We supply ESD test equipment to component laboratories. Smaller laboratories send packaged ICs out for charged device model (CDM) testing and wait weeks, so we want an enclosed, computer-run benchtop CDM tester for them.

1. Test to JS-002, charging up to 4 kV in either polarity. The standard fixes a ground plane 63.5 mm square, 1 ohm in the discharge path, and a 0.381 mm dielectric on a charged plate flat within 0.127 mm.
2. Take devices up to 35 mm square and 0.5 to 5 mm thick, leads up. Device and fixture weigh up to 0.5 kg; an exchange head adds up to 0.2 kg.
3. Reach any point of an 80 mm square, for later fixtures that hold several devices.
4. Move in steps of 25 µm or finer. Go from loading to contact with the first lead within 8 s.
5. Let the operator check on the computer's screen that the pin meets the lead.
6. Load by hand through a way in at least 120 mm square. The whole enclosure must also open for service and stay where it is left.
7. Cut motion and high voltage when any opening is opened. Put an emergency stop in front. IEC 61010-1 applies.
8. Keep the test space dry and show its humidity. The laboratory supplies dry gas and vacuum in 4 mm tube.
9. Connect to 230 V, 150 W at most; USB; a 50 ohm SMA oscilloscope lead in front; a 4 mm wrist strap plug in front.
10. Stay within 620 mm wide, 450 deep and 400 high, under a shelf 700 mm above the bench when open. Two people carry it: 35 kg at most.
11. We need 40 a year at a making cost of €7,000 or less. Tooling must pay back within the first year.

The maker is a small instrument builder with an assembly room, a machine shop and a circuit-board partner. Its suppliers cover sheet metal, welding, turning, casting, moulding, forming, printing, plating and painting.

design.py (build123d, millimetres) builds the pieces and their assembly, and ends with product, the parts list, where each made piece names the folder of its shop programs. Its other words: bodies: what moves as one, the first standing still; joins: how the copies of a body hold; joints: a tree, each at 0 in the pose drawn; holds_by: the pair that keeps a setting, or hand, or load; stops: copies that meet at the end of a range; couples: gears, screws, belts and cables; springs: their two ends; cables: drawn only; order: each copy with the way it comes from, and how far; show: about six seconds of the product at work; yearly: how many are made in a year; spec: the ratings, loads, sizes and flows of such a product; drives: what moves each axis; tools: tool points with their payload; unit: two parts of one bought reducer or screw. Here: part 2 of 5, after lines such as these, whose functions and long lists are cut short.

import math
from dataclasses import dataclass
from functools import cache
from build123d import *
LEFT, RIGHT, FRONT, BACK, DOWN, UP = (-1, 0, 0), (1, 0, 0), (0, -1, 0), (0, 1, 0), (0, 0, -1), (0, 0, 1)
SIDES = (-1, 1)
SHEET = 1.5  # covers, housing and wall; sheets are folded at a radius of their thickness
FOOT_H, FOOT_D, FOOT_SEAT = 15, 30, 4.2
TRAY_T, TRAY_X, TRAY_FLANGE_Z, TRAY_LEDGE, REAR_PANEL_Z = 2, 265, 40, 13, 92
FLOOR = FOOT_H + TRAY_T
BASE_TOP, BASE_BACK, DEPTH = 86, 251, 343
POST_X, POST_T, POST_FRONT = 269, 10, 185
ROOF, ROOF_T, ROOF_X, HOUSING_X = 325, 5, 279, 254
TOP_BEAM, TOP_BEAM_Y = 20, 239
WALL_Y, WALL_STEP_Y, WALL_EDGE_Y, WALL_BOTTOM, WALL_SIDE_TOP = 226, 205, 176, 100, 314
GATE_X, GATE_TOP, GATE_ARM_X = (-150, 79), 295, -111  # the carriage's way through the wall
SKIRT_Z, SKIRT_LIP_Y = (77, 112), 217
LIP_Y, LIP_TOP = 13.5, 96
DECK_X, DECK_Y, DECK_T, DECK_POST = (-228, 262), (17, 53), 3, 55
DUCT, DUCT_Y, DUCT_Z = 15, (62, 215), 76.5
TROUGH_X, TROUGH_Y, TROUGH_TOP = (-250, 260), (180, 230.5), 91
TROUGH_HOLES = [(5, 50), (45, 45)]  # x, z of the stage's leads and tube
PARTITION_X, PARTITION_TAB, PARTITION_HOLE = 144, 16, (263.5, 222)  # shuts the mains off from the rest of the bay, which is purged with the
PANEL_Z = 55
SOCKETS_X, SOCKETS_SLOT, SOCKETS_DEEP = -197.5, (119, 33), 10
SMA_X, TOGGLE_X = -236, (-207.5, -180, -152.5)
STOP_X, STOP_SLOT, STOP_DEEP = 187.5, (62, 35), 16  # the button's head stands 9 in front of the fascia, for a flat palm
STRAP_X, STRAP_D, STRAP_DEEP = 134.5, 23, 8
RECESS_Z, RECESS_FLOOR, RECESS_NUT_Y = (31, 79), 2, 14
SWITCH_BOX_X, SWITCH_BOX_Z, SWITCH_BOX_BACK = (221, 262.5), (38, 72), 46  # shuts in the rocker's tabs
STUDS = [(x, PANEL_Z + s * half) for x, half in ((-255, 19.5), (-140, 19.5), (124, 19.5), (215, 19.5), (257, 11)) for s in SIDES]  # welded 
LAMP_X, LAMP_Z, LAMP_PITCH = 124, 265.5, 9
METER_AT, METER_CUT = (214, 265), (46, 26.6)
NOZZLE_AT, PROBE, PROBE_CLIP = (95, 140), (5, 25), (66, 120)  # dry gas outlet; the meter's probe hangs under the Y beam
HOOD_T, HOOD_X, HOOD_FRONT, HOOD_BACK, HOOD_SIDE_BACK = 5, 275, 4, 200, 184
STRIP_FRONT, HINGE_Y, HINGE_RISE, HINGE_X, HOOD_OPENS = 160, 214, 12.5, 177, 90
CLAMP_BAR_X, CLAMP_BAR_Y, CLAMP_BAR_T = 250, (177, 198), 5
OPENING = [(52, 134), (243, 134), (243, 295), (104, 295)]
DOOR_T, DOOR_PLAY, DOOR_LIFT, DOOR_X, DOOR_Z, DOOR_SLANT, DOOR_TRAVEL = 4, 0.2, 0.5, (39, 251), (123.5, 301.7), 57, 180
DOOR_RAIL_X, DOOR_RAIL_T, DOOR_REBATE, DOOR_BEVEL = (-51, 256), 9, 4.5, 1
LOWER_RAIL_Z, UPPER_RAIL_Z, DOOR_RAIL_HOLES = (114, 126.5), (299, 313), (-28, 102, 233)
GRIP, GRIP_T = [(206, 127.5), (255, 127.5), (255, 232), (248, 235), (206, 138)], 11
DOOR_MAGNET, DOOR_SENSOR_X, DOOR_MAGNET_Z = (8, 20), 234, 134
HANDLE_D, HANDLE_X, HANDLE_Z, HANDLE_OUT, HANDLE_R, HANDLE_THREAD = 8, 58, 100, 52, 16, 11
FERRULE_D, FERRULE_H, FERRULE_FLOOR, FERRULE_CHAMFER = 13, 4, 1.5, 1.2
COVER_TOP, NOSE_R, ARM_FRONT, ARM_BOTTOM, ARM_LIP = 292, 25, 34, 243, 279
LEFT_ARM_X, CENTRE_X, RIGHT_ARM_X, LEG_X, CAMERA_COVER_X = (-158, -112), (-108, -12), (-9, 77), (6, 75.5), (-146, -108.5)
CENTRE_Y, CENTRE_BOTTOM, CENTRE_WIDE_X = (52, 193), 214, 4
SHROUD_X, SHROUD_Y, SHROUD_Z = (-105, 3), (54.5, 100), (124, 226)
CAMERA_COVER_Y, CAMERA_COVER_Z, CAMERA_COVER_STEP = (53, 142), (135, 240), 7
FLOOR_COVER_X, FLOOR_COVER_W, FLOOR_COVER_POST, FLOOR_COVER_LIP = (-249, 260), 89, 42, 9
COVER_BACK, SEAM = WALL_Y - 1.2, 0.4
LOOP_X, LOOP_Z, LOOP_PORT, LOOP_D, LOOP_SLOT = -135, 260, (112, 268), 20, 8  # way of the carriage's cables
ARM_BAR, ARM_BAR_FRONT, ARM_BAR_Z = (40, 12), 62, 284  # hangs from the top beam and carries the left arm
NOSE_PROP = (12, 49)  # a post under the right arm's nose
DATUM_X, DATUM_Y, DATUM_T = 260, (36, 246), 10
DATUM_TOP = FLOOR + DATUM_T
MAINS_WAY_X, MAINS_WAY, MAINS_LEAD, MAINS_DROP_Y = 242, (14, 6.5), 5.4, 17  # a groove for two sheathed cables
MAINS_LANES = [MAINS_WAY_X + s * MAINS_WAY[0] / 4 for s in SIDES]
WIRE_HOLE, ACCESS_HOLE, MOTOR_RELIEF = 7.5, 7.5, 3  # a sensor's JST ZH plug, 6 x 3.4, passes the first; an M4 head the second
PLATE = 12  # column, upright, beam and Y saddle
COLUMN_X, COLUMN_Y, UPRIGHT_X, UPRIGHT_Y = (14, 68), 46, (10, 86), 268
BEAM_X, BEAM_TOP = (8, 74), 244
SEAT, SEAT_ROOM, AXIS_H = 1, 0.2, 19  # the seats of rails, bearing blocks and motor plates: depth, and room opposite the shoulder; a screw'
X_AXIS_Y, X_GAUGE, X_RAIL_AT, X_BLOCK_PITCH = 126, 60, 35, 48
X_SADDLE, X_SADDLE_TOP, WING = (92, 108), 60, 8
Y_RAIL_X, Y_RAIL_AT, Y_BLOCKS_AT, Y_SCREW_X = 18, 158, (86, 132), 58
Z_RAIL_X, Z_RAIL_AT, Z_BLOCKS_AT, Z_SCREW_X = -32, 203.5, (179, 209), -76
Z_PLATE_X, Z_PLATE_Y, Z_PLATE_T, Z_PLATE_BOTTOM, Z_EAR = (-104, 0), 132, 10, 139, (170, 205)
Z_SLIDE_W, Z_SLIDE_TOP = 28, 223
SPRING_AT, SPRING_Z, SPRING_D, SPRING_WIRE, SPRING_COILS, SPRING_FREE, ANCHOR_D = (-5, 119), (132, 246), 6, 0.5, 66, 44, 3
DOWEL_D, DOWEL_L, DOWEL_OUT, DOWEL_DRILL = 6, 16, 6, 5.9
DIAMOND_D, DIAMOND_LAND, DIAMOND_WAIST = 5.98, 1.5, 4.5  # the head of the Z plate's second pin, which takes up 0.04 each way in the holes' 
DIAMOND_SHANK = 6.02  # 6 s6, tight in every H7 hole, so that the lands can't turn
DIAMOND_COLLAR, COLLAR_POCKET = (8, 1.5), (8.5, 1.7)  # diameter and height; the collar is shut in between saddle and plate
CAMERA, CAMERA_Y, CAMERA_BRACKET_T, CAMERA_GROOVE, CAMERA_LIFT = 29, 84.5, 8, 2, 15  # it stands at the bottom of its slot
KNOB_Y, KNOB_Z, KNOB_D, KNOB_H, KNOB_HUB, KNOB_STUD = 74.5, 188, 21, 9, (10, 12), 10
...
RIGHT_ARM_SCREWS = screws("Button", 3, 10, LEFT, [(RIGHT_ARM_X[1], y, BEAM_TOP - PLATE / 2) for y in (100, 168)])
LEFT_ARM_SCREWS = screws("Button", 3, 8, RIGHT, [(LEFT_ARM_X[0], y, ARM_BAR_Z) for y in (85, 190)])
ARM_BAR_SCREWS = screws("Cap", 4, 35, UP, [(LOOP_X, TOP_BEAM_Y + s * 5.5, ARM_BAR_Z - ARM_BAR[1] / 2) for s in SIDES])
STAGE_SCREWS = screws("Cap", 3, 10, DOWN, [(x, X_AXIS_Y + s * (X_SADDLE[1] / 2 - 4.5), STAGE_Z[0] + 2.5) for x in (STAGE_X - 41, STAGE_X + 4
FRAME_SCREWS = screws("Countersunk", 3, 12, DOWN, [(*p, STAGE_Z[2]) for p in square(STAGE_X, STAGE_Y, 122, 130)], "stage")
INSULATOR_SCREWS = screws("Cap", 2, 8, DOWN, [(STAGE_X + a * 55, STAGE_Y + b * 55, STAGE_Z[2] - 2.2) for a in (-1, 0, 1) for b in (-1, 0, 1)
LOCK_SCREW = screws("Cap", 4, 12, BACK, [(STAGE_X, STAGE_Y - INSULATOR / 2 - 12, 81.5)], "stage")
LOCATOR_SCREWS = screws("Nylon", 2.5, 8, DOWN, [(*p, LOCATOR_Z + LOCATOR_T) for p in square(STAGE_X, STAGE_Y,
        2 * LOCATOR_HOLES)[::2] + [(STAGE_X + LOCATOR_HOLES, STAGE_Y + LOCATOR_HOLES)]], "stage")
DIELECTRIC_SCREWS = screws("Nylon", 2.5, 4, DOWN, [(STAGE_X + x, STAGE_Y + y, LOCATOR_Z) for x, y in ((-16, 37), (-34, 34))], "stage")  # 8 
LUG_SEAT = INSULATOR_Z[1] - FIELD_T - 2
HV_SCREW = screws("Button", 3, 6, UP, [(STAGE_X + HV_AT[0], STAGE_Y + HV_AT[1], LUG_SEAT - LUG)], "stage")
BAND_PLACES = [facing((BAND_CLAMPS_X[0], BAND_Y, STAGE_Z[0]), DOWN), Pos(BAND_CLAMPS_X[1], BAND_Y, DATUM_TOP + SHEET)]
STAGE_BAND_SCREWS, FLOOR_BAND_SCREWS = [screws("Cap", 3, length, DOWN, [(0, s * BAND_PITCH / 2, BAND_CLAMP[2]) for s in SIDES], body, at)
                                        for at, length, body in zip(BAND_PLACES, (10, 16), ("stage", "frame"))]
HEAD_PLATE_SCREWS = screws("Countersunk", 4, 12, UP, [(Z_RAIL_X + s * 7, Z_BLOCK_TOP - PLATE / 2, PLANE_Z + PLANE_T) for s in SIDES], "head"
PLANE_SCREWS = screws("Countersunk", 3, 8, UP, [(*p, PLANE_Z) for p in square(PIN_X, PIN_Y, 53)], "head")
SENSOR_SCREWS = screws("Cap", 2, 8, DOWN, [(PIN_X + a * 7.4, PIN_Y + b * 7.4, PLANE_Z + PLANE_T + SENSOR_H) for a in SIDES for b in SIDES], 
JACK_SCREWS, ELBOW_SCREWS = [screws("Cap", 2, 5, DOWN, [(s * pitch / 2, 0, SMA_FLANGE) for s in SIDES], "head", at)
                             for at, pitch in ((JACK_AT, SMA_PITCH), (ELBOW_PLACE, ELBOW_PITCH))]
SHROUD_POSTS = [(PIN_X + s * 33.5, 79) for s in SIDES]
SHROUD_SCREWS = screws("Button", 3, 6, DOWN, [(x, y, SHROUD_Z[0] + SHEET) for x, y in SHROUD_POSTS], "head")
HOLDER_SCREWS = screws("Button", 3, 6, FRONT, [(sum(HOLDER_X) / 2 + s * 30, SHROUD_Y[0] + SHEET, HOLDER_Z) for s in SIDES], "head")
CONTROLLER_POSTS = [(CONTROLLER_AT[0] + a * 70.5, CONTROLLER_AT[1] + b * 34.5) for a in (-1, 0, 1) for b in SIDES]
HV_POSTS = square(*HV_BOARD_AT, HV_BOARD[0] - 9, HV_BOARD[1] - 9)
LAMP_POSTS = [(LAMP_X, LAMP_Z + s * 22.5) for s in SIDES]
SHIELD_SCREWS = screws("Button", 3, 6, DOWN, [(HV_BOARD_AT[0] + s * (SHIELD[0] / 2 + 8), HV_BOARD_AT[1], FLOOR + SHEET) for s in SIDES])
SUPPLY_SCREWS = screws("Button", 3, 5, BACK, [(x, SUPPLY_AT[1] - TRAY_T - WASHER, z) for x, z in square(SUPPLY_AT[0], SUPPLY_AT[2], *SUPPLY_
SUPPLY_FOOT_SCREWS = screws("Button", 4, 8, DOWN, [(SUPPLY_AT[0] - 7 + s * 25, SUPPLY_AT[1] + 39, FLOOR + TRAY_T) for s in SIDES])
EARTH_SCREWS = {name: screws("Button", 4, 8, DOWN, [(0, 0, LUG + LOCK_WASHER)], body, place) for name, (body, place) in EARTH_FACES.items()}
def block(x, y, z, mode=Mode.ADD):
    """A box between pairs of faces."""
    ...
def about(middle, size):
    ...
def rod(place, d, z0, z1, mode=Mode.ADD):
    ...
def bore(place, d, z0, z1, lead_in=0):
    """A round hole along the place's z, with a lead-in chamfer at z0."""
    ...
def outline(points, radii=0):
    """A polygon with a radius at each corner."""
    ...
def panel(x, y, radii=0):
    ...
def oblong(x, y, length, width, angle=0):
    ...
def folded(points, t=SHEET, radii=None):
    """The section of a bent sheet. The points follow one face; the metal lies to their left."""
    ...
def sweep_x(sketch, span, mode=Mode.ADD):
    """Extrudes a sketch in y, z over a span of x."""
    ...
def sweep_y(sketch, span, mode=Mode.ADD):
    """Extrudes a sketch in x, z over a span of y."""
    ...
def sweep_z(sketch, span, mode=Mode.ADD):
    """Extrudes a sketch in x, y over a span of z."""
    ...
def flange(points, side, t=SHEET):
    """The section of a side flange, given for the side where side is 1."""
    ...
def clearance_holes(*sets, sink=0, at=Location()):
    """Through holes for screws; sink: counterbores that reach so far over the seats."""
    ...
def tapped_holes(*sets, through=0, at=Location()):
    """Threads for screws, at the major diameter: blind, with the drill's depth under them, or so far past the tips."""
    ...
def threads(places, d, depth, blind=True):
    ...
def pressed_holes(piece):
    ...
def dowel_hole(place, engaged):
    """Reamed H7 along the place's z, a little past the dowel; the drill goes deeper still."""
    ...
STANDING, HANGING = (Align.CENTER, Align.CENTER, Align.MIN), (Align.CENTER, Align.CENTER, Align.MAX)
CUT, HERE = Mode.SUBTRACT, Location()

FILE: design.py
def make_chamber_wall():
    half = [(HOUSING_X, WALL_Y), (HOUSING_X, WALL_STEP_Y), (POST_X - SHEET, WALL_STEP_Y), (POST_X - SHEET, WALL_EDGE_Y)]
    sheet = (WALL_Y, WALL_Y + SHEET)
    with BuildPart() as wall:
        sweep_z(folded([(-x, y) for x, y in half[::-1]] + half), (WALL_BOTTOM, WALL_SIDE_TOP))
        block(about(0, 2 * HOUSING_X - 10), sheet, (WALL_SIDE_TOP, ROOF - 0.5))
        step, notch, (low, high) = ARM_BOTTOM - 1, LOOP_X - ARM_BAR[0] / 2 - 1, about(ARM_BAR_Z, ARM_BAR[1] + 2)
        sweep_y(outline([(GATE_X[0], 0), (GATE_X[1], 0), (GATE_X[1], GATE_TOP), (GATE_ARM_X, GATE_TOP), (GATE_ARM_X, high), (notch, high), (notch, low), (GATE_ARM_X, low),
                         (GATE_ARM_X, step), (GATE_X[0], step)], 1.5), sheet, CUT)
        block(about(METER_AT[0], METER_CUT[0]), sheet, about(METER_AT[1], METER_CUT[1]), CUT)
        holes = [(LAMP_X, LAMP_Z + (k - 1.5) * LAMP_PITCH, 5.4) for k in range(4)] + [(x, z, 4.2) for x, z in LAMP_POSTS]
        for x, z, d in holes + [(*NOZZLE_AT, 12.5), (LOOP_X, LOOP_Z, LOOP_D)]:
            bore(facing((x, 0, z), BACK), d, *sheet)
        clearance_holes(*WALL_SCREWS)
        pressed_holes("Chamber wall")
    return wall.part


def make_wall_skirt():
    with BuildPart() as skirt:
        sweep_x(folded([(SKIRT_LIP_Y, SKIRT_Z[0]), (WALL_Y + 2 * SHEET, SKIRT_Z[0]), (WALL_Y + 2 * SHEET, SKIRT_Z[1])]), (TROUGH_X[0] + 2, TROUGH_X[1]))
        sweep_y(panel(GATE_X, (92, 130), 2), (WALL_Y, WALL_Y + 2 * SHEET), CUT)
        pressed_holes("Wall skirt")
    return skirt.part


def make_front_lip():
    under = BASE_TOP - TRAY_T - SHEET
    with BuildPart() as lip:
        sweep_x(folded([(2 * TRAY_T, under), (LIP_Y + 2 * SHEET, under), (LIP_Y + 2 * SHEET, LIP_TOP)]), about(0, 2 * TRAY_X - 1))
        pressed_holes("Front lip")
    return lip.part


def make_front_deck():
    with BuildPart() as deck:
        sweep_z(panel(DECK_X, DECK_Y, [0, 0, 2, 5]), (DECK_Z, DECK_TOP))
        sweep_z(panel((COLUMN_X[0] - 1, COLUMN_X[1] + 1), (COLUMN_Y - PLATE / 2 - 1, 60), 1.5), (DECK_Z, DECK_TOP), CUT)
        clearance_holes(DECK_SCREWS, CLIP_SCREWS)
        tapped_holes(HOOD_REED_SCREWS, through=1)
        threads(DOOR_REED_POSTS, 3, DECK_T, blind=False)
        bore(HOOD_REED_AT, WIRE_HOLE, 0, -DECK_T)
        bore(DECK_GROMMET_AT, DECK_GROMMET_D, 0, DECK_T)
    return deck.part


def make_floor_cover():
    front, back = about(X_AXIS_Y, FLOOR_COVER_W)
    top = FLOOR_COVER_Z + SHEET
    with BuildPart() as cover:
        sweep_x(folded([(back, top - FLOOR_COVER_LIP), (back, top), (front, top), (front, top - FLOOR_COVER_LIP)]), FLOOR_COVER_X)
        clearance_holes(FLOOR_COVER_SCREWS)
    return cover.part


def make_cable_trough():
    with BuildPart() as trough:
        sweep_x(folded([(TROUGH_Y[0], DATUM_TOP), (TROUGH_Y[1], DATUM_TOP), (TROUGH_Y[1], TROUGH_TOP)]), TROUGH_X)
        for x, z in TROUGH_HOLES:
            bore(facing((x, TROUGH_Y[1], z), FRONT), 10, 0, SHEET)
        clearance_holes(TROUGH_SCREWS, SKIRT_SCREWS, FLOOR_BAND_SCREWS)
    return trough.part


def make_band_clamp():
    """It seats on z = 0, across the flat cable."""
    length, width, high = BAND_CLAMP
    with BuildPart() as clamp:
        sweep_z(centred((length, width), 2), (0, high))
        block(about(0, length), about(0, BAND[0]), (0, BAND[1]), CUT)
        clearance_holes(FLOOR_BAND_SCREWS, at=BAND_PLACES[1])
    return clamp.part


def make_partition():
    x, beam, low, high = (PARTITION_X - SHEET, PARTITION_X), TOP_BEAM_Y + TOP_BEAM / 2, FLOOR + 4, ROOF - 0.5
    step, under, foot = DATUM_TOP + 0.5, ROOF - TOP_BEAM - 0.5, about(PARTITION_FOOT_SCREW.seats[0].position.Y, 15)
    trough, wall, panel_y, housing = TROUGH_Y[1] + 0.5, WALL_Y + SHEET + 0.5, REAR_PANEL_Y - TRAY_T - 0.5, REAR_PANEL_Y - 0.5
    with BuildPart() as partition:
        sweep_x(outline([(DATUM_Y[1] + 0.5, low), (panel_y, low), (panel_y, REAR_PANEL_Z + 1), (housing, REAR_PANEL_Z + 1), (housing, high), (beam + 4, high), (beam + 4, under),
                         (wall, under), (wall, SKIRT_Z[1] + 1), (trough, SKIRT_Z[1] + 1), (trough, step), (DATUM_Y[1] + 0.5, step)]), x)
        sweep_y(folded([(PARTITION_X - PARTITION_TAB, FLOOR), (PARTITION_X, FLOOR), (PARTITION_X, low)]), foot)
        sweep_z(folded([(PARTITION_X - PARTITION_TAB, beam), (PARTITION_X, beam), (PARTITION_X, beam + 4)]), (under + 3, high))
        bore(facing((x[0], *PARTITION_HOLE), RIGHT), 10, 0, SHEET)
        clearance_holes(PARTITION_FOOT_SCREW, PARTITION_TOP_SCREW)
    return partition.part


def make_wire_duct():
    with BuildPart() as duct:
        block((-TRAY_X, DUCT - TRAY_X), DUCT_Y, about(DUCT_Z, DUCT))
        block((SHEET - TRAY_X, DUCT - SHEET - TRAY_X), DUCT_Y, about(DUCT_Z, DUCT - 2 * SHEET), CUT)
        clearance_holes(DUCT_SCREWS, sink=DUCT)
    return duct.part


def stud_holes(places, back=0):
    """back: the back of a piece that is thicker than the studs are long."""
    for x, z in places:
        if back:
            bore(facing((x, 0, z), BACK), 9, RECESS_NUT_Y, back)
        bore(facing((x, 0, z), BACK), CLEARANCE[3], TRAY_T, RECESS_NUT_Y)
        bore(facing((x, TRAY_T, z), BACK), 5.5, 0, 1.5)  # room for the weld stud's flange


def make_socket_recess():
    floor = TRAY_T + SOCKETS_DEEP
    with BuildPart() as recess:
        sweep_y(panel(about(SOCKETS_X, 128), RECESS_Z, 3), (TRAY_T, floor + RECESS_FLOOR))
        sweep_y(oblong(SOCKETS_X, PANEL_Z, *SOCKETS_SLOT), (TRAY_T, floor), CUT)
        for x, d in [(SMA_X, 6.5), *((x, 6.2) for x in TOGGLE_X)]:
            bore(facing((x, 0, PANEL_Z), BACK), d, floor, floor + RECESS_FLOOR)
        stud_holes(STUDS[:4])
    return recess.part


def make_stop_recess():
    floor = TRAY_T + STOP_DEEP
    back, strap = floor + RECESS_FLOOR, facing((STRAP_X, 0, PANEL_Z), BACK)
    with BuildPart() as recess:
        sweep_y(panel((117.5, SWITCH_BOX_X[0]), (RECESS_Z[0] - 2, RECESS_Z[1] + 2), 3), (TRAY_T, back))
        sweep_y(oblong(STOP_X, PANEL_Z, *STOP_SLOT), (TRAY_T, floor), CUT)
        bore(facing((STOP_X, 0, PANEL_Z), BACK), 16.2, floor, back)
        bore(strap, STRAP_D, TRAY_T, TRAY_T + STRAP_DEEP)
        bore(strap, 8.2, TRAY_T, back)
        bore(strap, 20, TRAY_T + STRAP_DEEP + RECESS_FLOOR, back)
        stud_holes(STUDS[4:8], back)
    return recess.part


def make_switch_box():
    """The fascia shuts its open side; the two mains cables leave through its floor."""
    (left, _), (low, high) = SWITCH_BOX_X, SWITCH_BOX_Z
    with BuildPart() as box:
        sweep_y(panel(SWITCH_BOX_X, SWITCH_BOX_Z, 3), (TRAY_T, SWITCH_BOX_BACK))
        sweep_y(panel((left + 2, left + 30), (low + 4, high - 2), 5.5), (TRAY_T, SWITCH_BOX_BACK - 2), CUT)
        for x in MAINS_LANES:
            bore(Pos(x, MAINS_DROP_Y), MAINS_LEAD + 0.1, low, PANEL_Z)
        stud_holes(STUDS[8:], SWITCH_BOX_BACK)
    return box.part


def make_supply_bracket():
    x, y, z = SUPPLY_AT
    with BuildPart() as bracket:
        sweep_x(folded([(y - TRAY_T, z + 70), (y - TRAY_T, FLOOR), (y + 47, FLOOR)], TRAY_T), about(x - 7, 82))  # the foot leaves the mains cables' way free
        block(about(x - 2, 92), (y - TRAY_T, y), (FLOOR + 13, z + 70))
        sweep_y(panel(about(x, 46), about(z, 90), 8), (y - TRAY_T, y), CUT)
        clearance_holes(SUPPLY_SCREWS, SUPPLY_FOOT_SCREWS)
    return bracket.part


def make_hv_shield():
    x, y = HV_BOARD_AT
    a, top = SHIELD[0] / 2, FLOOR + SHIELD_H
    with BuildPart() as shield:
        half = [(a + 13, FLOOR + SHEET), (a, FLOOR + SHEET), (a, top)]
        sweep_y(folded([(x + u, v) for u, v in half] + [(x - u, v) for u, v in half[::-1]]), about(y, SHIELD[1]))
        clearance_holes(SHIELD_SCREWS)
    return shield.part


# ---- Hood
def make_hood_shell():
    with BuildPart() as shell:
        sweep_x(folded([(HOOD_BACK, ROOF), (HOOD_FRONT, ROOF), (HOOD_FRONT, BASE_TOP)], HOOD_T), (-HOOD_X, HOOD_X))
        sweep_y(outline(OPENING, [6, 6, 10, 38]), (HOOD_FRONT, HOOD_FRONT + HOOD_T), CUT)
        clearance_holes(STRIP_SCREWS, HOOD_HINGE_SCREWS, LOWER_RAIL_SCREWS, UPPER_RAIL_SCREWS, HANDLE_SCREWS)
    return shell.part


def hood_side(side):
    with BuildPart() as pane:
        sweep_x(panel((HOOD_FRONT + HOOD_T, HOOD_SIDE_BACK), (BASE_TOP, ROOF - HOOD_T), [0, 0, 0, HOOD_T]), sorted((side * HOOD_X, side * (HOOD_X - HOOD_T))))
        for place in SIDE_INSERTS * (side > 0):
            bore(place, INSERT_D, 0, -HOOD_T)
    return pane.part


def make_left_hood_side():
    return hood_side(-1)


def make_right_hood_side():
    return hood_side(1)


def make_hood_strip():
    with BuildPart() as strip:
        sweep_z(panel((-ROOF_X, ROOF_X), (STRIP_FRONT, HINGE_Y), 2), (ROOF, ROOF + ROOF_T))
        clearance_holes(STRIP_SCREWS, HOOD_HINGE_SCREWS)
    return strip.part


def make_clamp_bar():
    with BuildPart() as bar:
        sweep_z(panel((-CLAMP_BAR_X, CLAMP_BAR_X), CLAMP_BAR_Y, 2), (ROOF - HOOD_T - CLAMP_BAR_T, ROOF - HOOD_T))
        tapped_holes(STRIP_SCREWS, HOOD_HINGE_SCREWS, through=1)
    return bar.part


def make_door():
    (left, right), (low, high) = DOOR_X, DOOR_Z
    with BuildPart() as door:
        sweep_y(outline([(left, low), (right, low), (right, high), (left + DOOR_SLANT, high)], [12, 2, 2, 40]), (DOOR_FACE, DOOR_BACK))
        for place in DOOR_INSERTS:
            bore(place, INSERT_D, 0, -DOOR_T)
        clearance_holes(DOOR_STOP_SCREW)
    return door.part


def make_door_grip():
    with BuildPart() as grip:
        sweep_y(outline(GRIP, 1.5), (DOOR_FACE - GRIP_T, DOOR_FACE))
        chamfer(grip.faces().sort_by(Axis.Y)[0].edges(), DOOR_BEVEL)
        d, length = DOOR_MAGNET  # a pocket traps the interlock's magnet
        sweep_y(panel(about(DOOR_SENSOR_X, length + 2.6), about(DOOR_MAGNET_Z, d + 0.4), 2), (DOOR_FACE - d - 0.2, DOOR_FACE), CUT)
        clearance_holes(GRIP_SCREWS)
        tapped_holes(DOOR_STOP_SCREW)
    return grip.part


def make_lower_door_rail():
    with BuildPart() as rail:
        sweep_y(panel(DOOR_RAIL_X, LOWER_RAIL_Z, [10, 2, 0, 2]), (HOOD_FRONT - DOOR_RAIL_T, HOOD_FRONT))
        chamfer(rail.faces().sort_by(Axis.Y)[0].edges(), DOOR_BEVEL)
        sweep_y(panel((-70, DOOR_X[1]), (DOOR_Z[0], 140), 1.5), (HOOD_FRONT - DOOR_REBATE, HOOD_FRONT), CUT)
        clearance_holes(LOWER_RAIL_SCREWS, sink=3)
    return rail.part


def make_upper_door_rail():
    with BuildPart() as rail:
        sweep_y(panel(DOOR_RAIL_X, UPPER_RAIL_Z, [2, 3, 6, 11]), (HOOD_FRONT - DOOR_RAIL_T, HOOD_FRONT))
        chamfer(rail.faces().sort_by(Axis.Y)[0].edges(), DOOR_BEVEL)
        sweep_y(panel((-70, DOOR_X[1]), (280, DOOR_Z[1] + DOOR_LIFT), 1.5), (HOOD_FRONT - DOOR_REBATE, HOOD_FRONT), CUT)
        clearance_holes(UPPER_RAIL_SCREWS, sink=3)
    return rail.part


def make_handle():
    """A U of rod; its ends lie on z = 0."""
    out = HANDLE_OUT - FERRULE_FLOOR
    with BuildPart() as handle:
        with BuildLine(Plane.XZ) as path:
            FilletPolyline((-HANDLE_X, 0), (-HANDLE_X, out), (HANDLE_X, out), (HANDLE_X, 0), radius=HANDLE_R)
        with BuildSketch():
            with Locations((-HANDLE_X, 0)):
                Circle(HANDLE_D / 2)
        sweep(path=path.wire())
        threads([facing((s * HANDLE_X, 0, 0), DOWN) for s in SIDES], 4, HANDLE_THREAD)
    return handle.part


def make_ferrule():
    with BuildPart() as ferrule:
        rod(HERE, FERRULE_D, 0, FERRULE_H)
        chamfer(ferrule.edges().sort_by(Axis.Z)[-1], FERRULE_CHAMFER)
        bore(HERE, HANDLE_D + 0.2, FERRULE_FLOOR, FERRULE_H)
        bore(HERE, CLEARANCE[4], 0, FERRULE_H)
    return ferrule.part


# ---- Covers: a top, a rolled nose and two cheeks that are folded down beside it
def wrap(x, front, back, bottom, under=0):
    """Top and nose. The nose has the full width; the top leaves room for the cheeks' bends. under: a return below the nose."""
    crown = front + NOSE_R
    line, radii = [(crown + 1, COVER_TOP), (front, COVER_TOP), (front, bottom)], [NOSE_R - SHEET]
    sweep_x(folded(line + [(front + under, bottom)] * bool(under), radii=radii + [6] * bool(under)), x)
    block((x[0] + 2 * SHEET + 1, x[1] - 2 * SHEET - 1), (crown + 1, back), (COVER_TOP - SHEET, COVER_TOP))


def cover_cheek(x, side, front, back, edge, radii):
    """The cheek whose outside lies at x. edge: its outline in y, z, from the back round to the nose."""
    start, root, inside = front + NOSE_R + 2.5, COVER_TOP - 2 * SHEET - 1, front + SHEET + SEAM
    sweep_y(flange([(side * x, root), (side * x, COVER_TOP), (side * x - 6, COVER_TOP)], side), (start, back))
    with BuildSketch() as cheek_sketch:
        add(outline([(inside, root), (back, root), *edge], [0, 0, *radii]))
        add(panel((inside, back + 50), (100, COVER_TOP - SHEET - SEAM), [0, 0, 0, NOSE_R - SHEET - SEAM]), mode=Mode.INTERSECT)
    sweep_x(cheek_sketch.sketch, sorted((x, x - side * SHEET)))


def make_left_arm_cover():
    back, nose, low = COVER_BACK, ARM_FRONT + SHEET + SEAM, ARM_BOTTOM + SHEET + SEAM
    with BuildPart() as cover:
        wrap(LEFT_ARM_X, ARM_FRONT, back, ARM_BOTTOM, under=18)
        cover_cheek(LEFT_ARM_X[0], -1, ARM_FRONT, back, [(back, ARM_BOTTOM), (53, ARM_BOTTOM), (53, low), (nose, low)], [0, 0, 0, 6 - SEAM])
        cover_cheek(LEFT_ARM_X[1], 1, ARM_FRONT, back, [(back, ARM_LIP), (90, ARM_LIP), (90, 257), (58, 257), (58, low), (nose, low)], [0, 3, 3, 2, 2, 6 - SEAM])
        clearance_holes(LEFT_ARM_SCREWS)
    return cover.part


def make_right_arm_cover():
    back, nose, skirt = COVER_BACK, ARM_FRONT + SHEET + SEAM, BEAM_TOP - PLATE
    with BuildPart() as cover:
        wrap(RIGHT_ARM_X, ARM_FRONT, back, ARM_BOTTOM)
        cover_cheek(RIGHT_ARM_X[0], -1, ARM_FRONT, back, [(back, ARM_LIP), (62, ARM_LIP), (62, 256), (51, 256), (51, ARM_BOTTOM), (nose, ARM_BOTTOM)], [0, 3, 2, 2, 2, 0])
        cover_cheek(RIGHT_ARM_X[1], 1, ARM_FRONT, back, [(back, skirt), (80, skirt), (69, ARM_BOTTOM), (nose, ARM_BOTTOM)], [0, 3, 3, 0])
        clearance_holes(RIGHT_ARM_SCREWS)
    return cover.part


def make_centre_cover():
    (front, back), (left, right) = CENTRE_Y, CENTRE_X
    nose, end = front + SHEET + SEAM, back - 2 * SHEET - 2
    with BuildPart() as cover:
        wrap(CENTRE_X, front, end, CENTRE_BOTTOM)
        block((right, CENTRE_WIDE_X), (front, front + SHEET), (CENTRE_BOTTOM, ARM_BOTTOM - 1))
        cover_cheek(left, -1, front, end, [(end, CENTRE_BOTTOM), (nose, CENTRE_BOTTOM)], [3, 0])
        cover_cheek(right, 1, front, end, [(end, ARM_LIP - 4), (125, ARM_LIP - 4), (125, 256), (nose, 256)], [0, 3, 3, 0])
        sweep_x(folded([(back, Y_BLOCK_TOP), (back, COVER_TOP), (end, COVER_TOP)]), (left + 2 * SHEET + 1, right - 2 * SHEET - 1))
        bore(facing((left, *LOOP_PORT), RIGHT), LOOP_D, 0, SHEET)
        block((left, left + SHEET), about(LOOP_PORT[0], LOOP_SLOT), (CENTRE_BOTTOM, LOOP_PORT[1]), CUT)  # the cover slips over the leads
        clearance_holes(CENTRE_COVER_SCREWS)
    return cover.part


def make_leg_cover():
    (left, right), front, back = LEG_X, ARM_FRONT + 2, COVER_BACK
    with BuildPart() as cover:
        sweep_z(folded([(left, 50), (left, front), (right, front), (right, back)]), (DECK_TOP + 1, ARM_BOTTOM + 7))
        sweep_x(panel((62, 240), (60, 115), 8), (right - SHEET, right), CUT)  # the stage passes under it
        clearance_holes(RIGHT_ARM_SCREWS)
    return cover.part


def make_camera_cover():
    (left, right), (front, back), (low, high), slot = CAMERA_COVER_X, CAMERA_COVER_Y, CAMERA_COVER_Z, KNOB_HUB[0] + 2
    with BuildPart() as cover:
        sweep_z(folded([(left, back), (left, front), (right, front)]), (low + CAMERA_COVER_STEP, high))
        sweep_y(panel((left + 2 * SHEET + 0.5, right), (low, high), [CAMERA_COVER_STEP - 1, 0, 0, 0]), (front, front + SHEET))
        sweep_x(oblong(KNOB_Y, KNOB_Z + CAMERA_LIFT / 2, CAMERA_LIFT + slot, slot, 90), (left, left + SHEET), CUT)
        clearance_holes(CAMERA_COVER_SCREWS)
    return cover.part


def make_head_shroud():
    (left, right), (front, back), (low, high) = SHROUD_X, SHROUD_Y, SHROUD_Z
    with BuildPart() as shroud:
        sweep_z(folded([(left, back), (left, front), (right, front), (right, back)]), (low + 5, high - 12))
        block((left + 5, right - 5), (front, front + SHEET), (low + 5, high))
        sweep_x(folded([(front, low + 6), (front, low), (85, low)]), (left + 5, right - 5))
        sweep_z(panel(about(PIN_X, 30), (63, 100), 3), (low, low + SHEET), CUT)
        clearance_holes(SHROUD_SCREWS, HOLDER_SCREWS)
    return shroud.part


def make_cable_tray():
    left, right = LEFT_ARM_X[0] + SHEET, LEFT_ARM_X[1] - 2.5
    with BuildPart() as tray:
        sweep_y(folded([(left, ARM_BAR_Z + 4.5), (left, ARM_BOTTOM), (right, ARM_BOTTOM)]), (ARM_BAR_FRONT - 6, COVER_BACK))
        sweep_x(panel((0, ARM_BAR_FRONT), (ARM_BAR_Z - 8, COVER_TOP), 2), (left, left + SHEET), CUT)  # clears the cover's nose
        clearance_holes(LEFT_ARM_SCREWS)
    return tray.part


def make_arm_bar():
    with BuildPart() as bar:
        block(about(LOOP_X, ARM_BAR[0]), (ARM_BAR_FRONT, TOP_BEAM_Y + TOP_BEAM / 2), about(ARM_BAR_Z, ARM_BAR[1]))
        clearance_holes(ARM_BAR_SCREWS)
        tapped_holes(LEFT_ARM_SCREWS)
    return bar.part


def make_arm_spacer():
    with BuildPart() as spacer:
        block(about(LOOP_X, ARM_BAR[0]), about(TOP_BEAM_Y, TOP_BEAM), (ARM_BAR_Z + ARM_BAR[1] / 2, ROOF - TOP_BEAM))
        clearance_holes(ARM_BAR_SCREWS)
    return spacer.part

# ---- Portal
def drive_seats(drive):
    """Bearing blocks and motor plate are pushed against the same shoulder of their seats. These are cut in one set-up with the rail's, which lines the screw up with rail and motor."""
    stands = [(drive.block[0], -drive.block_t / 2, drive.block_t), (drive.plate[0], drive.motor_at + MOTOR_PLATE_T / 2, MOTOR_PLATE_T)]
    for width, middle, thickness in stands + [(END_BLOCK[0], drive.thread + END_BEARING[2] / 2, END_BLOCK[1])] * drive.floats:
        seat = Plane.XZ.offset(AXIS_H) * panel((-width / 2 - SEAT_ROOM, width / 2), about(middle, thickness + 8), 3.5)
        extrude(drive.at * seat, SEAT, mode=CUT)


def make_datum_plate():
    (front, back), motor, tab = DATUM_Y, X_FIXED_END + X.motor_at, UPRIGHT_Y + 9
    with BuildPart() as plate:
        sweep_z(outline([(-DATUM_X, front), (DATUM_X, front), (DATUM_X, back), (UPRIGHT_X[1] + 6, back), (UPRIGHT_X[1] + 6, tab), (UPRIGHT_X[0] - 6, tab), (UPRIGHT_X[0] - 6, back),
                         (-DATUM_X, back)], [3, 3, 3, 7, 3, 3, 7, 3]), (FLOOR, DATUM_TOP))
        sweep_z(panel((-DATUM_X - 10, motor + 0.5), about(X_AXIS_Y, X.motor[0] + 6), 3.5), (DATUM_TOP - MOTOR_RELIEF, DATUM_TOP), CUT)
        for y in X_RAILS_Y:  # each rail lies against the front shoulder of its seat
            sweep_z(panel(about(X_RAIL_AT, X_RAIL_L + 8), (y - GUIDE_15.width / 2, y + GUIDE_15.width / 2 + 1), 3.5), (DATUM_TOP - SEAT, DATUM_TOP), CUT)
        drive_seats(X)
        block(about(MAINS_WAY_X, MAINS_WAY[0]), DATUM_Y, (FLOOR, FLOOR + MAINS_WAY[1]), CUT)
        clearance_holes(PORTAL_FOOT_SCREWS, X_SCREWS["block"], X_SCREWS["plate"], X_SCREWS["end"], sink=6)
        tapped_holes(X_RAIL_SCREWS, X_BUFFER_SCREWS, X_LIMIT_SCREWS, TROUGH_SCREWS, FLOOR_BAND_SCREWS, FRONT_FOOT_SCREWS, DATUM_SCREWS, EARTH_SCREWS["datum"], through=6)
        threads([Pos(x, y, DATUM_TOP) for x, y in FLOOR_COVER_POSTS + DECK_POSTS], 3, DATUM_T, blind=False)
        for x, y in PORTAL_DOWELS:
            dowel_hole(facing((x, y, DATUM_TOP), DOWN), DOWEL_OUT)
    return plate.part


def portal_leg(x, y, window):
    low, high = DATUM_TOP, BEAM_TOP - PLATE
    with BuildPart() as leg:
        block(x, about(y, PLATE), (low, high))
        sweep_y(panel(about(sum(x) / 2, window), (low + 35, high - 35), 10), about(y, PLATE), CUT)
        tapped_holes(PORTAL_FOOT_SCREWS, BEAM_SCREWS)
        for dowel in PORTAL_DOWELS:
            dowel_hole(facing((*dowel, low), UP), DOWEL_L - DOWEL_OUT)
            dowel_hole(facing((*dowel, high), DOWN), DOWEL_L - DOWEL_OUT)
    return leg.part


def make_column():
    return portal_leg(COLUMN_X, COLUMN_Y, 24)


def make_upright():
    return portal_leg(UPRIGHT_X, UPRIGHT_Y, 30)


def make_y_beam():
    (left, right), front, motor, wide = BEAM_X, COLUMN_Y - PLATE / 2 - 1, Y_FIXED_END - Y.motor_at, UPRIGHT_X[1] + 1
    back = motor + 4
    with BuildPart() as beam:
        sweep_z(outline([(left, front), (right, front), (right, WALL_Y + 1), (wide, WALL_Y + 10), (wide, back), (left, back)], [2, 2, 4, 4, 2, 2]), (BEAM_TOP - PLATE, BEAM_TOP))
        sweep_z(panel((0, Y_RAIL_X + GUIDE_15.width / 2), about(Y_RAIL_AT, Y_RAIL_L + 8), 3.5), (BEAM_TOP - SEAT, BEAM_TOP), CUT)
        block((left, wide), (motor - 0.3, back), (BEAM_TOP - MOTOR_RELIEF, BEAM_TOP), CUT)
        drive_seats(Y)
        clearance_holes(BEAM_SCREWS, Y_SCREWS["block"], Y_SCREWS["plate"], Y_SCREWS["end"], sink=7)
        tapped_holes(Y_RAIL_SCREWS, Y_BUFFER_SCREWS, Y_LIMIT_SCREWS, PROBE_SCREW, through=8)
        tapped_holes(RIGHT_ARM_SCREWS)
        threads([Pos(*NOSE_PROP, BEAM_TOP)], 3, 7)
        for x, y in PORTAL_DOWELS:
            dowel_hole(Pos(x, y, BEAM_TOP - PLATE), DOWEL_OUT)
        for sensor in Y_LIMITS:
            bore(sensor * LIMIT_LEAD, WIRE_HOLE, 0, -PLATE)
        rear = (Y_LIMITS[1] * LIMIT_LEAD).position  # this hole breaks into the bearing block's seat; a channel gives the cutter room
        sweep_z(oblong(rear.X + 2.5, rear.Y - 2.5, 15, 8, -45), (BEAM_TOP - SEAT, BEAM_TOP), CUT)
    return beam.part


# ---- Drive pieces, about their screw
def bearing_block(drive, sets):
    outer, width = drive.bearing
    with BuildPart() as housing:
        sweep_z(panel(about(0, drive.block[0]), (-AXIS_H - SEAT, drive.block[2] / 2), [0, 0, 3, 3]), (-drive.block_t, -CAP_NIP))
        bore(HERE, outer, -CAP_NIP, -2 * width, lead_in=0.4)
        bore(HERE, outer - 2.5, 0, -drive.block_t)
        tapped_holes(sets["cap"], sets["block"], at=drive.at)
    return housing.part


def bearing_cap(drive, sets):
    with BuildPart() as cap:
        sweep_z(panel(about(0, drive.block[2]), about(0, drive.block[2]), 3), (0, CAP_T))
        bore(HERE, drive.bearing[0] - 2.5, 0, CAP_T)
        clearance_holes(sets["cap"], at=drive.at)
    return cap.part


def bearing_spacer(drive):
    d, length = drive.journal[0], -drive.lock_at - 2 * drive.bearing[1]
    with BuildPart() as spacer:
        rod(HERE, inner_ring_d(drive.bearing[0], d), 0, length)
        bore(HERE, d + SPACER_PLAY, 0, length)
    return spacer.part


def motor_plate(drive, sets):
    with BuildPart() as plate:
        sweep_z(panel(about(0, drive.plate[0]), (-AXIS_H - SEAT, drive.motor[2] / 2 + 5), [0, 0, 3, 3]), (0, MOTOR_PLATE_T))
        bore(HERE, PILOT + 0.1, 0, MOTOR_PLATE_T, lead_in=0.4)  # NEMA pilot
        clearance_holes(sets["motor"], at=drive.at * Pos(0, 0, drive.motor_at))
        tapped_holes(sets["plate"], at=drive.at * Pos(0, 0, drive.motor_at))
    return plate.part


def make_x_bearing_block():
    return bearing_block(X, X_SCREWS)


def make_y_bearing_block():
    return bearing_block(Y, Y_SCREWS)


def make_z_bearing_block():
    return bearing_block(Z, Z_SCREWS)


def make_x_bearing_cap():
    return bearing_cap(X, X_SCREWS)


def make_y_bearing_cap():
    return bearing_cap(Y, Y_SCREWS)


def make_z_bearing_cap():
    return bearing_cap(Z, Z_SCREWS)


def make_x_spacer():
    return bearing_spacer(X)


def make_y_spacer():
    return bearing_spacer(Y)


def make_z_spacer():
    return bearing_spacer(Z)


def make_motor_plate():
    return motor_plate(X, X_SCREWS)


def make_z_motor_plate():
    return motor_plate(Z, Z_SCREWS)


def make_end_block():
    span = about(END_BEARING[2] / 2, END_BLOCK[1])
    with BuildPart() as housing:
        sweep_z(panel(about(0, END_BLOCK[0]), (-AXIS_H - SEAT, 13), [0, 0, 4, 4]), span)
        bore(HERE, END_BEARING[1] + 0.01, *span, lead_in=0.4)  # the outer ring floats
        tapped_holes(X_SCREWS["end"], at=X.at * Pos(0, 0, X.thread))
    return housing.part


def nut_bracket(drive, sets, shape, thickness, fixing, sink=0, play=NUT_FLOAT):
    at = drive.at * Pos(0, 0, drive.nut_at)
    with BuildPart() as bracket:
        sweep_z(shape, (-thickness, 0))
        bore(HERE, drive.nut[0] + play, 0, -thickness, lead_in=0.4)
        tapped_holes(sets["nut"], at=at)
        clearance_holes(fixing, sink=sink, at=at)
    return bracket.part


def make_x_nut_bracket():
    shape = outline([(-21, -16), (21, -16), (21, -2), (37, -2), (37, 16), (-37, 16), (-37, -2), (-21, -2)], [2, 2, 4.5, 2, 2, 2, 2, 4.5])
    return nut_bracket(X, X_SCREWS, shape, X_BRACKET_T, X_BRACKET_SCREWS, sink=12, play=0.1)  # this bracket floats on its own screws


def make_y_nut_bracket():
    seat = Y_SADDLE_TOP - LUG_KEY - BEAM_TOP - AXIS_H
    shape = outline([(-57, seat), (-19, seat), (-19, -10), (14, -10), (14, seat + LUG_T), (-57, seat + LUG_T)], [0, 3.5, 2, 2, 6, 0])
    return nut_bracket(Y, Y_SCREWS, shape, Y_BRACKET_T, Y_BRACKET_SCREWS)


def make_z_nut_bracket():
    seat = Z_PLATE_Y - AXIS_H - (Z_BLOCK_TOP - PLATE + LUG_KEY)
    shape = outline([(-14, -9), (24, -9), (24, seat), (58, seat), (58, seat + LUG_T), (-14, seat + LUG_T)], [3, 2, 3.5, 0, 0, 3])
    return nut_bracket(Z, Z_SCREWS, shape, Z_BRACKET_T, Z_BRACKET_SCREWS)


# ---- Saddles
def make_x_saddle():
    (length, width), body, high = X_SADDLE, X_SADDLE_TOP - X_BLOCK_TOP, STAGE_Z[0] - X_BLOCK_TOP
    with BuildPart() as saddle:
        block(about(0, length), about(0, width), (0, high))
        block(about(0, length), about(0, width - 2 * WING), (body, high), CUT)  # the floor cover runs between the wings
        block(HV_WINDOW[0], (0, width / 2), (high - 3, high), CUT)  # keeps away from the high voltage lug
        block(about(0, length), about(0, 16), (0, 11), CUT)
        clearance_holes(X_BLOCK_SCREWS, sink=high, at=X_SADDLE_AT)
        tapped_holes(X_BRACKET_SCREWS, STAGE_SCREWS, at=X_SADDLE_AT)
    return saddle.part


def make_y_saddle():
    (left, right), face, back = about(Y_RAIL_X, 34), Z_PLATE_Y + Z_PLATE_T, CENTRE_Y[1] - SHEET
    span, cover = (Y_BLOCK_TOP, Y_SADDLE_TOP), CENTRE_X[0] + SHEET
    with BuildPart() as saddle:
        sweep_z(outline([(left, 64), (right, 64), (right, 160), (3, back), (cover, back), (cover, face), (left, face)], [2, 2, 6, 6, 2, 0, 0]), span)
        sweep_z(oblong(left - 3.5, face - 2, 13, 7, 90), span, CUT)  # relief for the Z plate's corner
        sweep_z(panel((-80, -38), (face + 19, back - 9), 7), span, CUT)
        block((left, right), (Y_LUG[0] - SEAT_ROOM, Y_LUG[1]), (Y_SADDLE_TOP - LUG_KEY, Y_SADDLE_TOP), CUT)
        clearance_holes(Y_BLOCK_SCREWS, sink=PLATE)
        tapped_holes(Y_BRACKET_SCREWS, through=6)
        tapped_holes(Z_PLATE_SCREWS, CENTRE_COVER_SCREWS)
        for x in Z_DOWELS_X:
            dowel_hole(facing((x, face, Z_JOINT_Z), BACK), DOWEL_L - DOWEL_OUT)
    return saddle.part


def make_z_plate():
    (left, right), ear, span = Z_PLATE_X, CAMERA_COVER_X[0] + SHEET + 0.2, (Z_PLATE_Y, Z_PLATE_Y + Z_PLATE_T)
    with BuildPart() as plate:
        sweep_y(outline([(left, Z_PLATE_BOTTOM), (right, Z_PLATE_BOTTOM), (right, Y_SADDLE_TOP), (left, Y_SADDLE_TOP), (left, Z_EAR[1]), (ear, Z_EAR[1]), (ear, Z_EAR[0]),
                         (left, Z_EAR[0])],
                        [3, 3, 2, 2, 7, 2, 2, 7]), span)
        shoulder = Z_RAIL_X + GUIDE_9.width / 2
        sweep_y(panel((shoulder - 10, shoulder), (Z_PLATE_BOTTOM - 10, Z_RAIL_AT + Z_RAIL_L / 2 + 4), 3.5), (span[0], span[0] + SEAT), CUT)
        drive_seats(Z)
        clearance_holes(Z_PLATE_SCREWS, CAMERA_BRACKET_SCREWS)
        clearance_holes(Z_SCREWS["block"], Z_SCREWS["plate"], sink=4)
        tapped_holes(Z_RAIL_SCREWS, Z_BUFFER_SCREWS, Z_LIMIT_SCREWS, EARTH_SCREWS["carriage"], EARTH_SCREWS["to head"], through=6)
        threads([facing((SPRING_AT[0], Z_PLATE_Y, SPRING_Z[1]), FRONT)], 3, Z_PLATE_T, blind=False)
        for x in Z_DOWELS_X:
            dowel_hole(facing((x, span[1], Z_JOINT_Z), FRONT), DOWEL_OUT)
        bore(facing((Z_DOWELS_X[1], span[1], Z_JOINT_Z), FRONT), COLLAR_POCKET[0], 0, COLLAR_POCKET[1])
        for sensor in Z_LIMITS:
            bore(sensor * LIMIT_LEAD, WIRE_HOLE, 0, -Z_PLATE_T)
    return plate.part


def make_z_slide():
    x, face = about(Z_RAIL_X, Z_SLIDE_W), Z_BLOCK_TOP - PLATE
    with BuildPart() as slide:
        sweep_y(panel(x, (HEAD_TOP, Z_SLIDE_TOP), [0, 0, 3, 3]), (face, Z_BLOCK_TOP))
        block(x, (face, face + LUG_KEY), (Z_LUG[0] - SEAT_ROOM, Z_LUG[1]), CUT)  # the head hangs on the upper flank
        clearance_holes(Z_BLOCK_SCREWS, sink=PLATE)
        tapped_holes(Z_BRACKET_SCREWS, EARTH_SCREWS["head"], through=6)
        tapped_holes(HEAD_PLATE_SCREWS)
        threads([facing((x[1], SPRING_AT[1], SPRING_Z[0]), RIGHT)], 3, 7)
    return slide.part


def make_balance_spring():
    with BuildPart() as spring:
        rod(HERE, SPRING_D, 0, SPRING_Z[1] - SPRING_Z[0] - ANCHOR_D)
        bore(HERE, SPRING_D - 2 * SPRING_WIRE, 0, SPRING_Z[1])
    return spring.part


def make_camera_bracket():
    span, high = CAMERA_BRACKET_X, (165, 225)
    with BuildPart() as bracket:
        sweep_x(panel((KNOB_Y - 12, Z_PLATE_Y), high, [3, 0, 0, 3]), span)
        block((CAMERA_FACE, span[1]), about(CAMERA_Y, CAMERA + 0.1), high, CUT)  # the camera slides in it, and can't swivel
        sweep_x(oblong(KNOB_Y, KNOB_Z + CAMERA_LIFT / 2, CAMERA_LIFT + CLEARANCE[4], CLEARANCE[4], 90), span, CUT)
        tapped_holes(CAMERA_BRACKET_SCREWS)
        tapped_holes(CAMERA_COVER_SCREWS, through=3)
    return bracket.part


def make_camera_knob():
    """Its hub bears on z = 0; its rim is knurled."""
    hub_d, hub = KNOB_HUB
    with BuildPart() as knob:
        rod(HERE, KNOB_D, hub, hub + KNOB_H)
        chamfer(knob.edges().filter_by(GeomType.CIRCLE), 0.8)
        rod(HERE, hub_d, 0, hub)
        rod(HERE, 4, -KNOB_STUD, -2)
        chamfer(knob.edges().sort_by(Axis.Z)[0], 0.5)
        rod(HERE, 3, -2, 0)
    return knob.part


# ---- Stage, about its middle, from the base's underside
def level(z):
    return z - STAGE_Z[0]


def centred(size, radius):
    size = size if isinstance(size, tuple) else (size, size)
    return panel(about(0, size[0]), about(0, size[1]), radius)


def make_stage_base():
    top, floor = level(STAGE_Z[1]), level(INSULATOR_Z[0])
    with BuildPart() as base:
        sweep_z(centred(STAGE_BASE, 2), (0, top))
        sweep_z(centred(INSULATOR + 0.3, 3.5), (floor, top), CUT)
        # A window keeps the metal away from the high voltage lug, and lets its lead and the vacuum elbow through
        sweep_z(panel(*HV_WINDOW, 5), (0, floor), CUT)
        clearance_holes(STAGE_SCREWS, sink=top, at=STAGE_AT)
        tapped_holes(FRAME_SCREWS, at=STAGE_AT)
        tapped_holes(LOCK_SCREW, through=1, at=STAGE_AT)
        tapped_holes(STAGE_BAND_SCREWS, EARTH_SCREWS["stage"], through=8, at=STAGE_AT)
    return base.part


def make_stage_frame():
    span = (level(STAGE_Z[1]), level(STAGE_Z[2]))
    with BuildPart() as frame:
        sweep_z(centred(STAGE, 2), span)
        sweep_z(centred(INSULATOR_BOSS + 0.3, 3.5), span, CUT)
        clearance_holes(FRAME_SCREWS, at=STAGE_AT)
        clearance_holes(INSULATOR_SCREWS, sink=3, at=STAGE_AT)
    return frame.part


def make_insulator():
    low, top = map(level, INSULATOR_Z)
    bed, way, channel_end = top - FIELD_T, level(VACUUM_WAY_Z), (VACUUM_PORT[0], FIELD / 2 - 9)
    with BuildPart() as insulator:
        sweep_z(centred(INSULATOR, 4), (low, level(STAGE_Z[1])))
        sweep_z(centred(INSULATOR_BOSS, 4), (low, top))
        sweep_z(centred(FIELD + 0.3, FIELD_R), (bed, top), CUT)
        # Vacuum: a port from below, a cross way that is plugged at the back, and a channel to the field plate's holes
        sweep_z(panel(about(VACUUM_AT[0], 18), (VACUUM_AT[1] - 9, channel_end[1]), 3.5), (way - 1.5, bed), CUT)
        bore(facing((VACUUM_PORT[0], 0, way), BACK), 2.5, channel_end[1] - 2, INSULATOR / 2)
        threads([facing((VACUUM_PORT[0], INSULATOR / 2, way), BACK)], 3, 5, blind=False)
        threads([facing((*VACUUM_PORT, low), DOWN)], 5, 5.2)
        sweep_z(oblong(HV_AT[0], HV_AT[1] + 10, 30, 10, 90), (low, level(LUG_SEAT)), CUT)
        clearance_holes(HV_SCREW, at=STAGE_AT)
        tapped_holes(INSULATOR_SCREWS, through=4, at=STAGE_AT)
        tapped_holes(LOCATOR_SCREWS, at=STAGE_AT)
    return insulator.part


VACUUM_HOLES = [Pos(VACUUM_AT[0] + a * VACUUM_PITCH, VACUUM_AT[1] + b * VACUUM_PITCH) for a in (-1, 0, 1) for b in (-1, 0, 1)]


def vacuum_holes(d, span):
    with Locations(*VACUUM_HOLES):
        rod(HERE, d, *span, CUT)


def make_field_plate():
    span = (level(INSULATOR_Z[1]) - FIELD_T, level(INSULATOR_Z[1]))
    with BuildPart() as plate:
        sweep_z(centred(FIELD, FIELD_R), span)
        vacuum_holes(SLEEVE_D + 0.05, span)
        tapped_holes(DIELECTRIC_SCREWS, HV_SCREW, through=2, at=STAGE_AT)
    return plate.part


def make_dielectric():
    """Its underside lies on z = 0."""
    with BuildPart() as sheet:
        sweep_z(centred(LOCATOR, LOCATOR_R), (0, DIELECTRIC_T))
        vacuum_holes(VACUUM_HOLE, (0, DIELECTRIC_T))
        clearance_holes(DIELECTRIC_SCREWS, LOCATOR_SCREWS, at=DIELECTRIC_AT)
    return sheet.part


def make_locating_plate():
    span = (level(LOCATOR_Z), level(LOCATOR_Z) + LOCATOR_T)
    with BuildPart() as plate:
        sweep_z(centred(LOCATOR, LOCATOR_R), span)
        sweep_z(outline(WINDOW, [4 * (corner != DATUM_CORNER) for corner in WINDOW]), span, CUT)
        sweep_z(oblong(DATUM_CORNER[0] - 2, DATUM_CORNER[1] + 2, 7, CORNER_RELIEF, -45), span, CUT)
        clearance_holes(LOCATOR_SCREWS, at=STAGE_AT)
    return plate.part


# ---- Head, about the pin, from the ground plane's face
def make_ground_plane():
    with BuildPart() as plane:
        sweep_z(centred(PLANE, 2), (0, PLANE_T))
        bore(HERE, DISC_D + 0.2, PLANE_T, PLANE_T - DISC_T - 0.1)
        bore(HERE, 3.5, 0, PLANE_T)  # 50 ohms round the pin's socket
        clearance_holes(PLANE_SCREWS, at=HEAD_AT)
        tapped_holes(SENSOR_SCREWS, through=2, at=HEAD_AT)
    return plane.part


def make_sensor_body():
    with BuildPart() as body:
        rod(HERE, SENSOR_D, PLANE_T, PLANE_T + SENSOR_H)
        bore(HERE, SENSOR_BORE, PLANE_T, PLANE_T + SENSOR_RECESS)
        bore(HERE, SENSOR_WAY, PLANE_T, PLANE_T + SENSOR_H)
        clearance_holes(SENSOR_SCREWS, at=HEAD_AT)
        tapped_holes(JACK_SCREWS, through=4, at=HEAD_AT)
    return body.part


def make_head_plate():
    (a, b), (tongue, reach), span = (v / 2 for v in HEAD_PLATE), TONGUE, (PLANE_T, PLANE_T + HEAD_PLATE_T)
    half = [(tongue / 2, -reach), (tongue / 2, -b), (a, -b), (a, b)]
    with BuildPart() as plate:
        sweep_z(outline(half + [(-x, y) for x, y in half[::-1]], [1, 3.5, 1, 2, 2, 1, 3.5, 1]), span)
        bore(HERE, SENSOR_D + 1, *span)
        clearance_holes(HEAD_PLATE_SCREWS, at=HEAD_AT)
        tapped_holes(ELBOW_SCREWS, PLANE_SCREWS, through=2, at=HEAD_AT)
        threads([Pos(x - PIN_X, y - PIN_Y, span[1]) for x, y in SHROUD_POSTS], 3, HEAD_PLATE_T, blind=False)
    return plate.part


def make_holder_bar():
    with BuildPart() as bar:
        sweep_x(panel((SHROUD_Y[0] - HOLDER[0], SHROUD_Y[0]), about(HOLDER_Z, HOLDER[1]), HOLDER_R), HOLDER_X)
        tapped_holes(HOLDER_SCREWS)
    return bar.part


# ---- Bare circuit boards, about their middles
def board(size, holes, at):
    with BuildPart() as laminate:
        sweep_z(centred(size, 2), (0, BOARD_T))
        for x, y in holes:
            bore(Pos(x - at[0], y - at[1]), 3.2, 0, BOARD_T)
    return laminate.part


def make_controller_board():
    return board(CONTROLLER, CONTROLLER_POSTS, CONTROLLER_AT)


def make_hv_board():
    return board(HV_BOARD, HV_POSTS, HV_BOARD_AT)


def make_lamp_board():
    return board(LAMP_BOARD, LAMP_POSTS, (LAMP_X, LAMP_Z))


def make_sensor_disc():
    with BuildPart() as disc:
        rod(HERE, DISC_D, 0, DISC_T)
        bore(HERE, DISC_HOLE, 0, DISC_T)
    return disc.part


# ---- Standard parts and bought units
NUTS = {3: (5.5, 2.4), 4: (7, 3.2), 5: (8, 4.7)}  # ISO 4032: across flats, height
LOCK_NUTS = {3: (5.5, 2.4, 4)}  # ISO 10511: across flats, hexagon's height, height


def hexagon(flats, z0, z1, mode=Mode.ADD):
    with BuildSketch() as sketch:
        RegularPolygon(flats / 2, 6, major_radius=False)
    sweep_z(sketch.sketch, (z0, z1), mode)


@cache
def make_screw(head, d, length):
    wide, high = HEADS[head][d]
    with BuildPart() as screw:
        rod(HERE, d, -length, 0)
        chamfer(screw.edges().sort_by(Axis.Z)[0], 0.12 * d)
        if head == "Cap":
            rod(HERE, wide, 0, high)
            chamfer(screw.edges().sort_by(Axis.Z)[-1], 0.08 * d)
        elif head == "Countersunk":
            Cone(d / 2, wide / 2, high, align=HANGING)
        else:
            with BuildSketch(Plane.XZ):
                with BuildLine():
                    Polyline((0.2 * wide, high), (0, high), (0, 0), (wide / 2, 0), (wide / 2, 0.15 * high))
                    RadiusArc((0.2 * wide, high), (wide / 2, 0.15 * high), 0.7 * wide)
                make_face()
            revolve(axis=Axis.Z)
        top = 0 if head == "Countersunk" else high
        hexagon((0.8 if head == "Cap" else 0.6) * d, top - 0.55 * high, top, CUT)
    return screw.part


def make_nut(d, flats, high):
    with BuildPart() as nut:
        hexagon(flats, 0, high)
        bore(HERE, d, 0, high)
    return nut.part


def make_lock_nut(d):
    flats, hexagon_h, high = LOCK_NUTS[d]
    with BuildPart() as nut:
        hexagon(flats, 0, hexagon_h)
        with Locations((0, 0, hexagon_h)):
            Cone(0.47 * flats, 0.4 * flats, high - hexagon_h, align=STANDING)
        bore(HERE, d, 0, high)
    return nut.part


def make_bearing_nut(drive):
    """A square lock nut for a support unit, with a set screw on a brass pad."""
    d, flats, length = drive.lock
    with BuildPart() as nut:
        rod(HERE, d, 0, length)
        block(about(0, flats), about(0, flats), (0, length), Mode.INTERSECT)
        bore(HERE, drive.journal[0], 0, length)
        bore(facing((0, 0, length / 2), RIGHT), 1.5, flats / 2 - 1.5, d)
    return nut.part


def make_clinch_nut(d):
    body, high, shank = CLINCH[d]
    with BuildPart() as nut:
        rod(HERE, body, 0, high)
        rod(HERE, shank, -0.9, 0)
        bore(HERE, d, -0.9, high)
    return nut.part


def make_insert():
    with BuildPart() as insert:
        rod(HERE, INSERT_D, -INSERT_L, 0)
        bore(HERE, 3, -INSERT_L, 0)
    return insert.part


def make_pad():
    with BuildPart() as pad:
        Cone(4.2, 5, 5, align=HANGING)
    return pad.part


def make_ring(outside, inside, high):
    """Washers, buffers, clinch standoffs and bearing rings."""
    with BuildPart() as ring:
        rod(HERE, outside, 0, high)
        bore(HERE, inside, 0, high)
    return ring.part


def make_pin(d, length, lead_in=0):
    """Dowels, studs and magnets."""
    with BuildPart() as pin:
        rod(HERE, d, 0, length)
        if lead_in:
            chamfer(pin.edges().filter_by(GeomType.CIRCLE), lead_in)
    return pin.part


def make_diamond_pin():
    """Its head, from z = 0, is relieved along x and bears on two lands; it is pressed in up to its collar."""
    land, waist, tip = DIAMOND_LAND / 2, DIAMOND_WAIST / 2, math.sqrt(DIAMOND_D ** 2 - DIAMOND_LAND ** 2) / 2
    head = DOWEL_OUT - DIAMOND_COLLAR[1]
    with BuildPart() as pin:
        rod(HERE, DIAMOND_D, 0, head)
        rod(HERE, DIAMOND_COLLAR[0], head, DOWEL_OUT)
        rod(HERE, DIAMOND_SHANK, DOWEL_OUT, DOWEL_L)
        rims = pin.edges().filter_by(GeomType.CIRCLE).sort_by(Axis.Z)
        chamfer([rims[0], rims[-1]], 0.5)
        for s in SIDES:
            relief = [(waist, 0), (land, tip), (DOWEL_D, tip), (DOWEL_D, -tip), (land, -tip)]
            sweep_z(outline([(s * x, y) for x, y in relief]), (0, head), CUT)
    return pin.part


def make_weld_stud():
    with BuildPart() as stud:
        rod(HERE, 4.5, 0, 1)
        rod(HERE, 2.67, 1, 2)
        rod(HERE, 3, 2, 16)
        chamfer(stud.edges().sort_by(Axis.Z)[-1], 0.3)
    return stud.part


def make_standoff(length):
    with BuildPart() as standoff:
        hexagon(5.5, 0, length)
        rod(HERE, 3, -6, 0)
        bore(HERE, 3, length - 7.5, length)
    return standoff.part


def make_foot():
    with BuildPart() as foot:
        Cone(FOOT_D / 2 - 2.5, FOOT_D / 2, FOOT_H, align=HANGING)
        bore(HERE, 5.3, 0, -FOOT_H)
        bore(HERE, 11, -FOOT_SEAT, -FOOT_H)
    return foot.part


def rail_section(guide, play):
    w, n, h = guide.width / 2 + play, guide.width * 0.42 + play, guide.height
    half = [(w, -play), (w, 0.45 * h), (n, 0.58 * h), (n, 0.68 * h), (w, 0.8 * h), (w, h + play)]
    return outline(half + [(-y, z) for y, z in half[::-1]])


def make_rail(guide, length):
    with BuildPart() as rail:
        sweep_x(rail_section(guide, 0), about(0, length))
        with Locations(*[(x, 0, guide.height) for x in rail_holes(guide, length)]):
            CounterBoreHole(1.75, 3, guide.sink)
    return rail.part
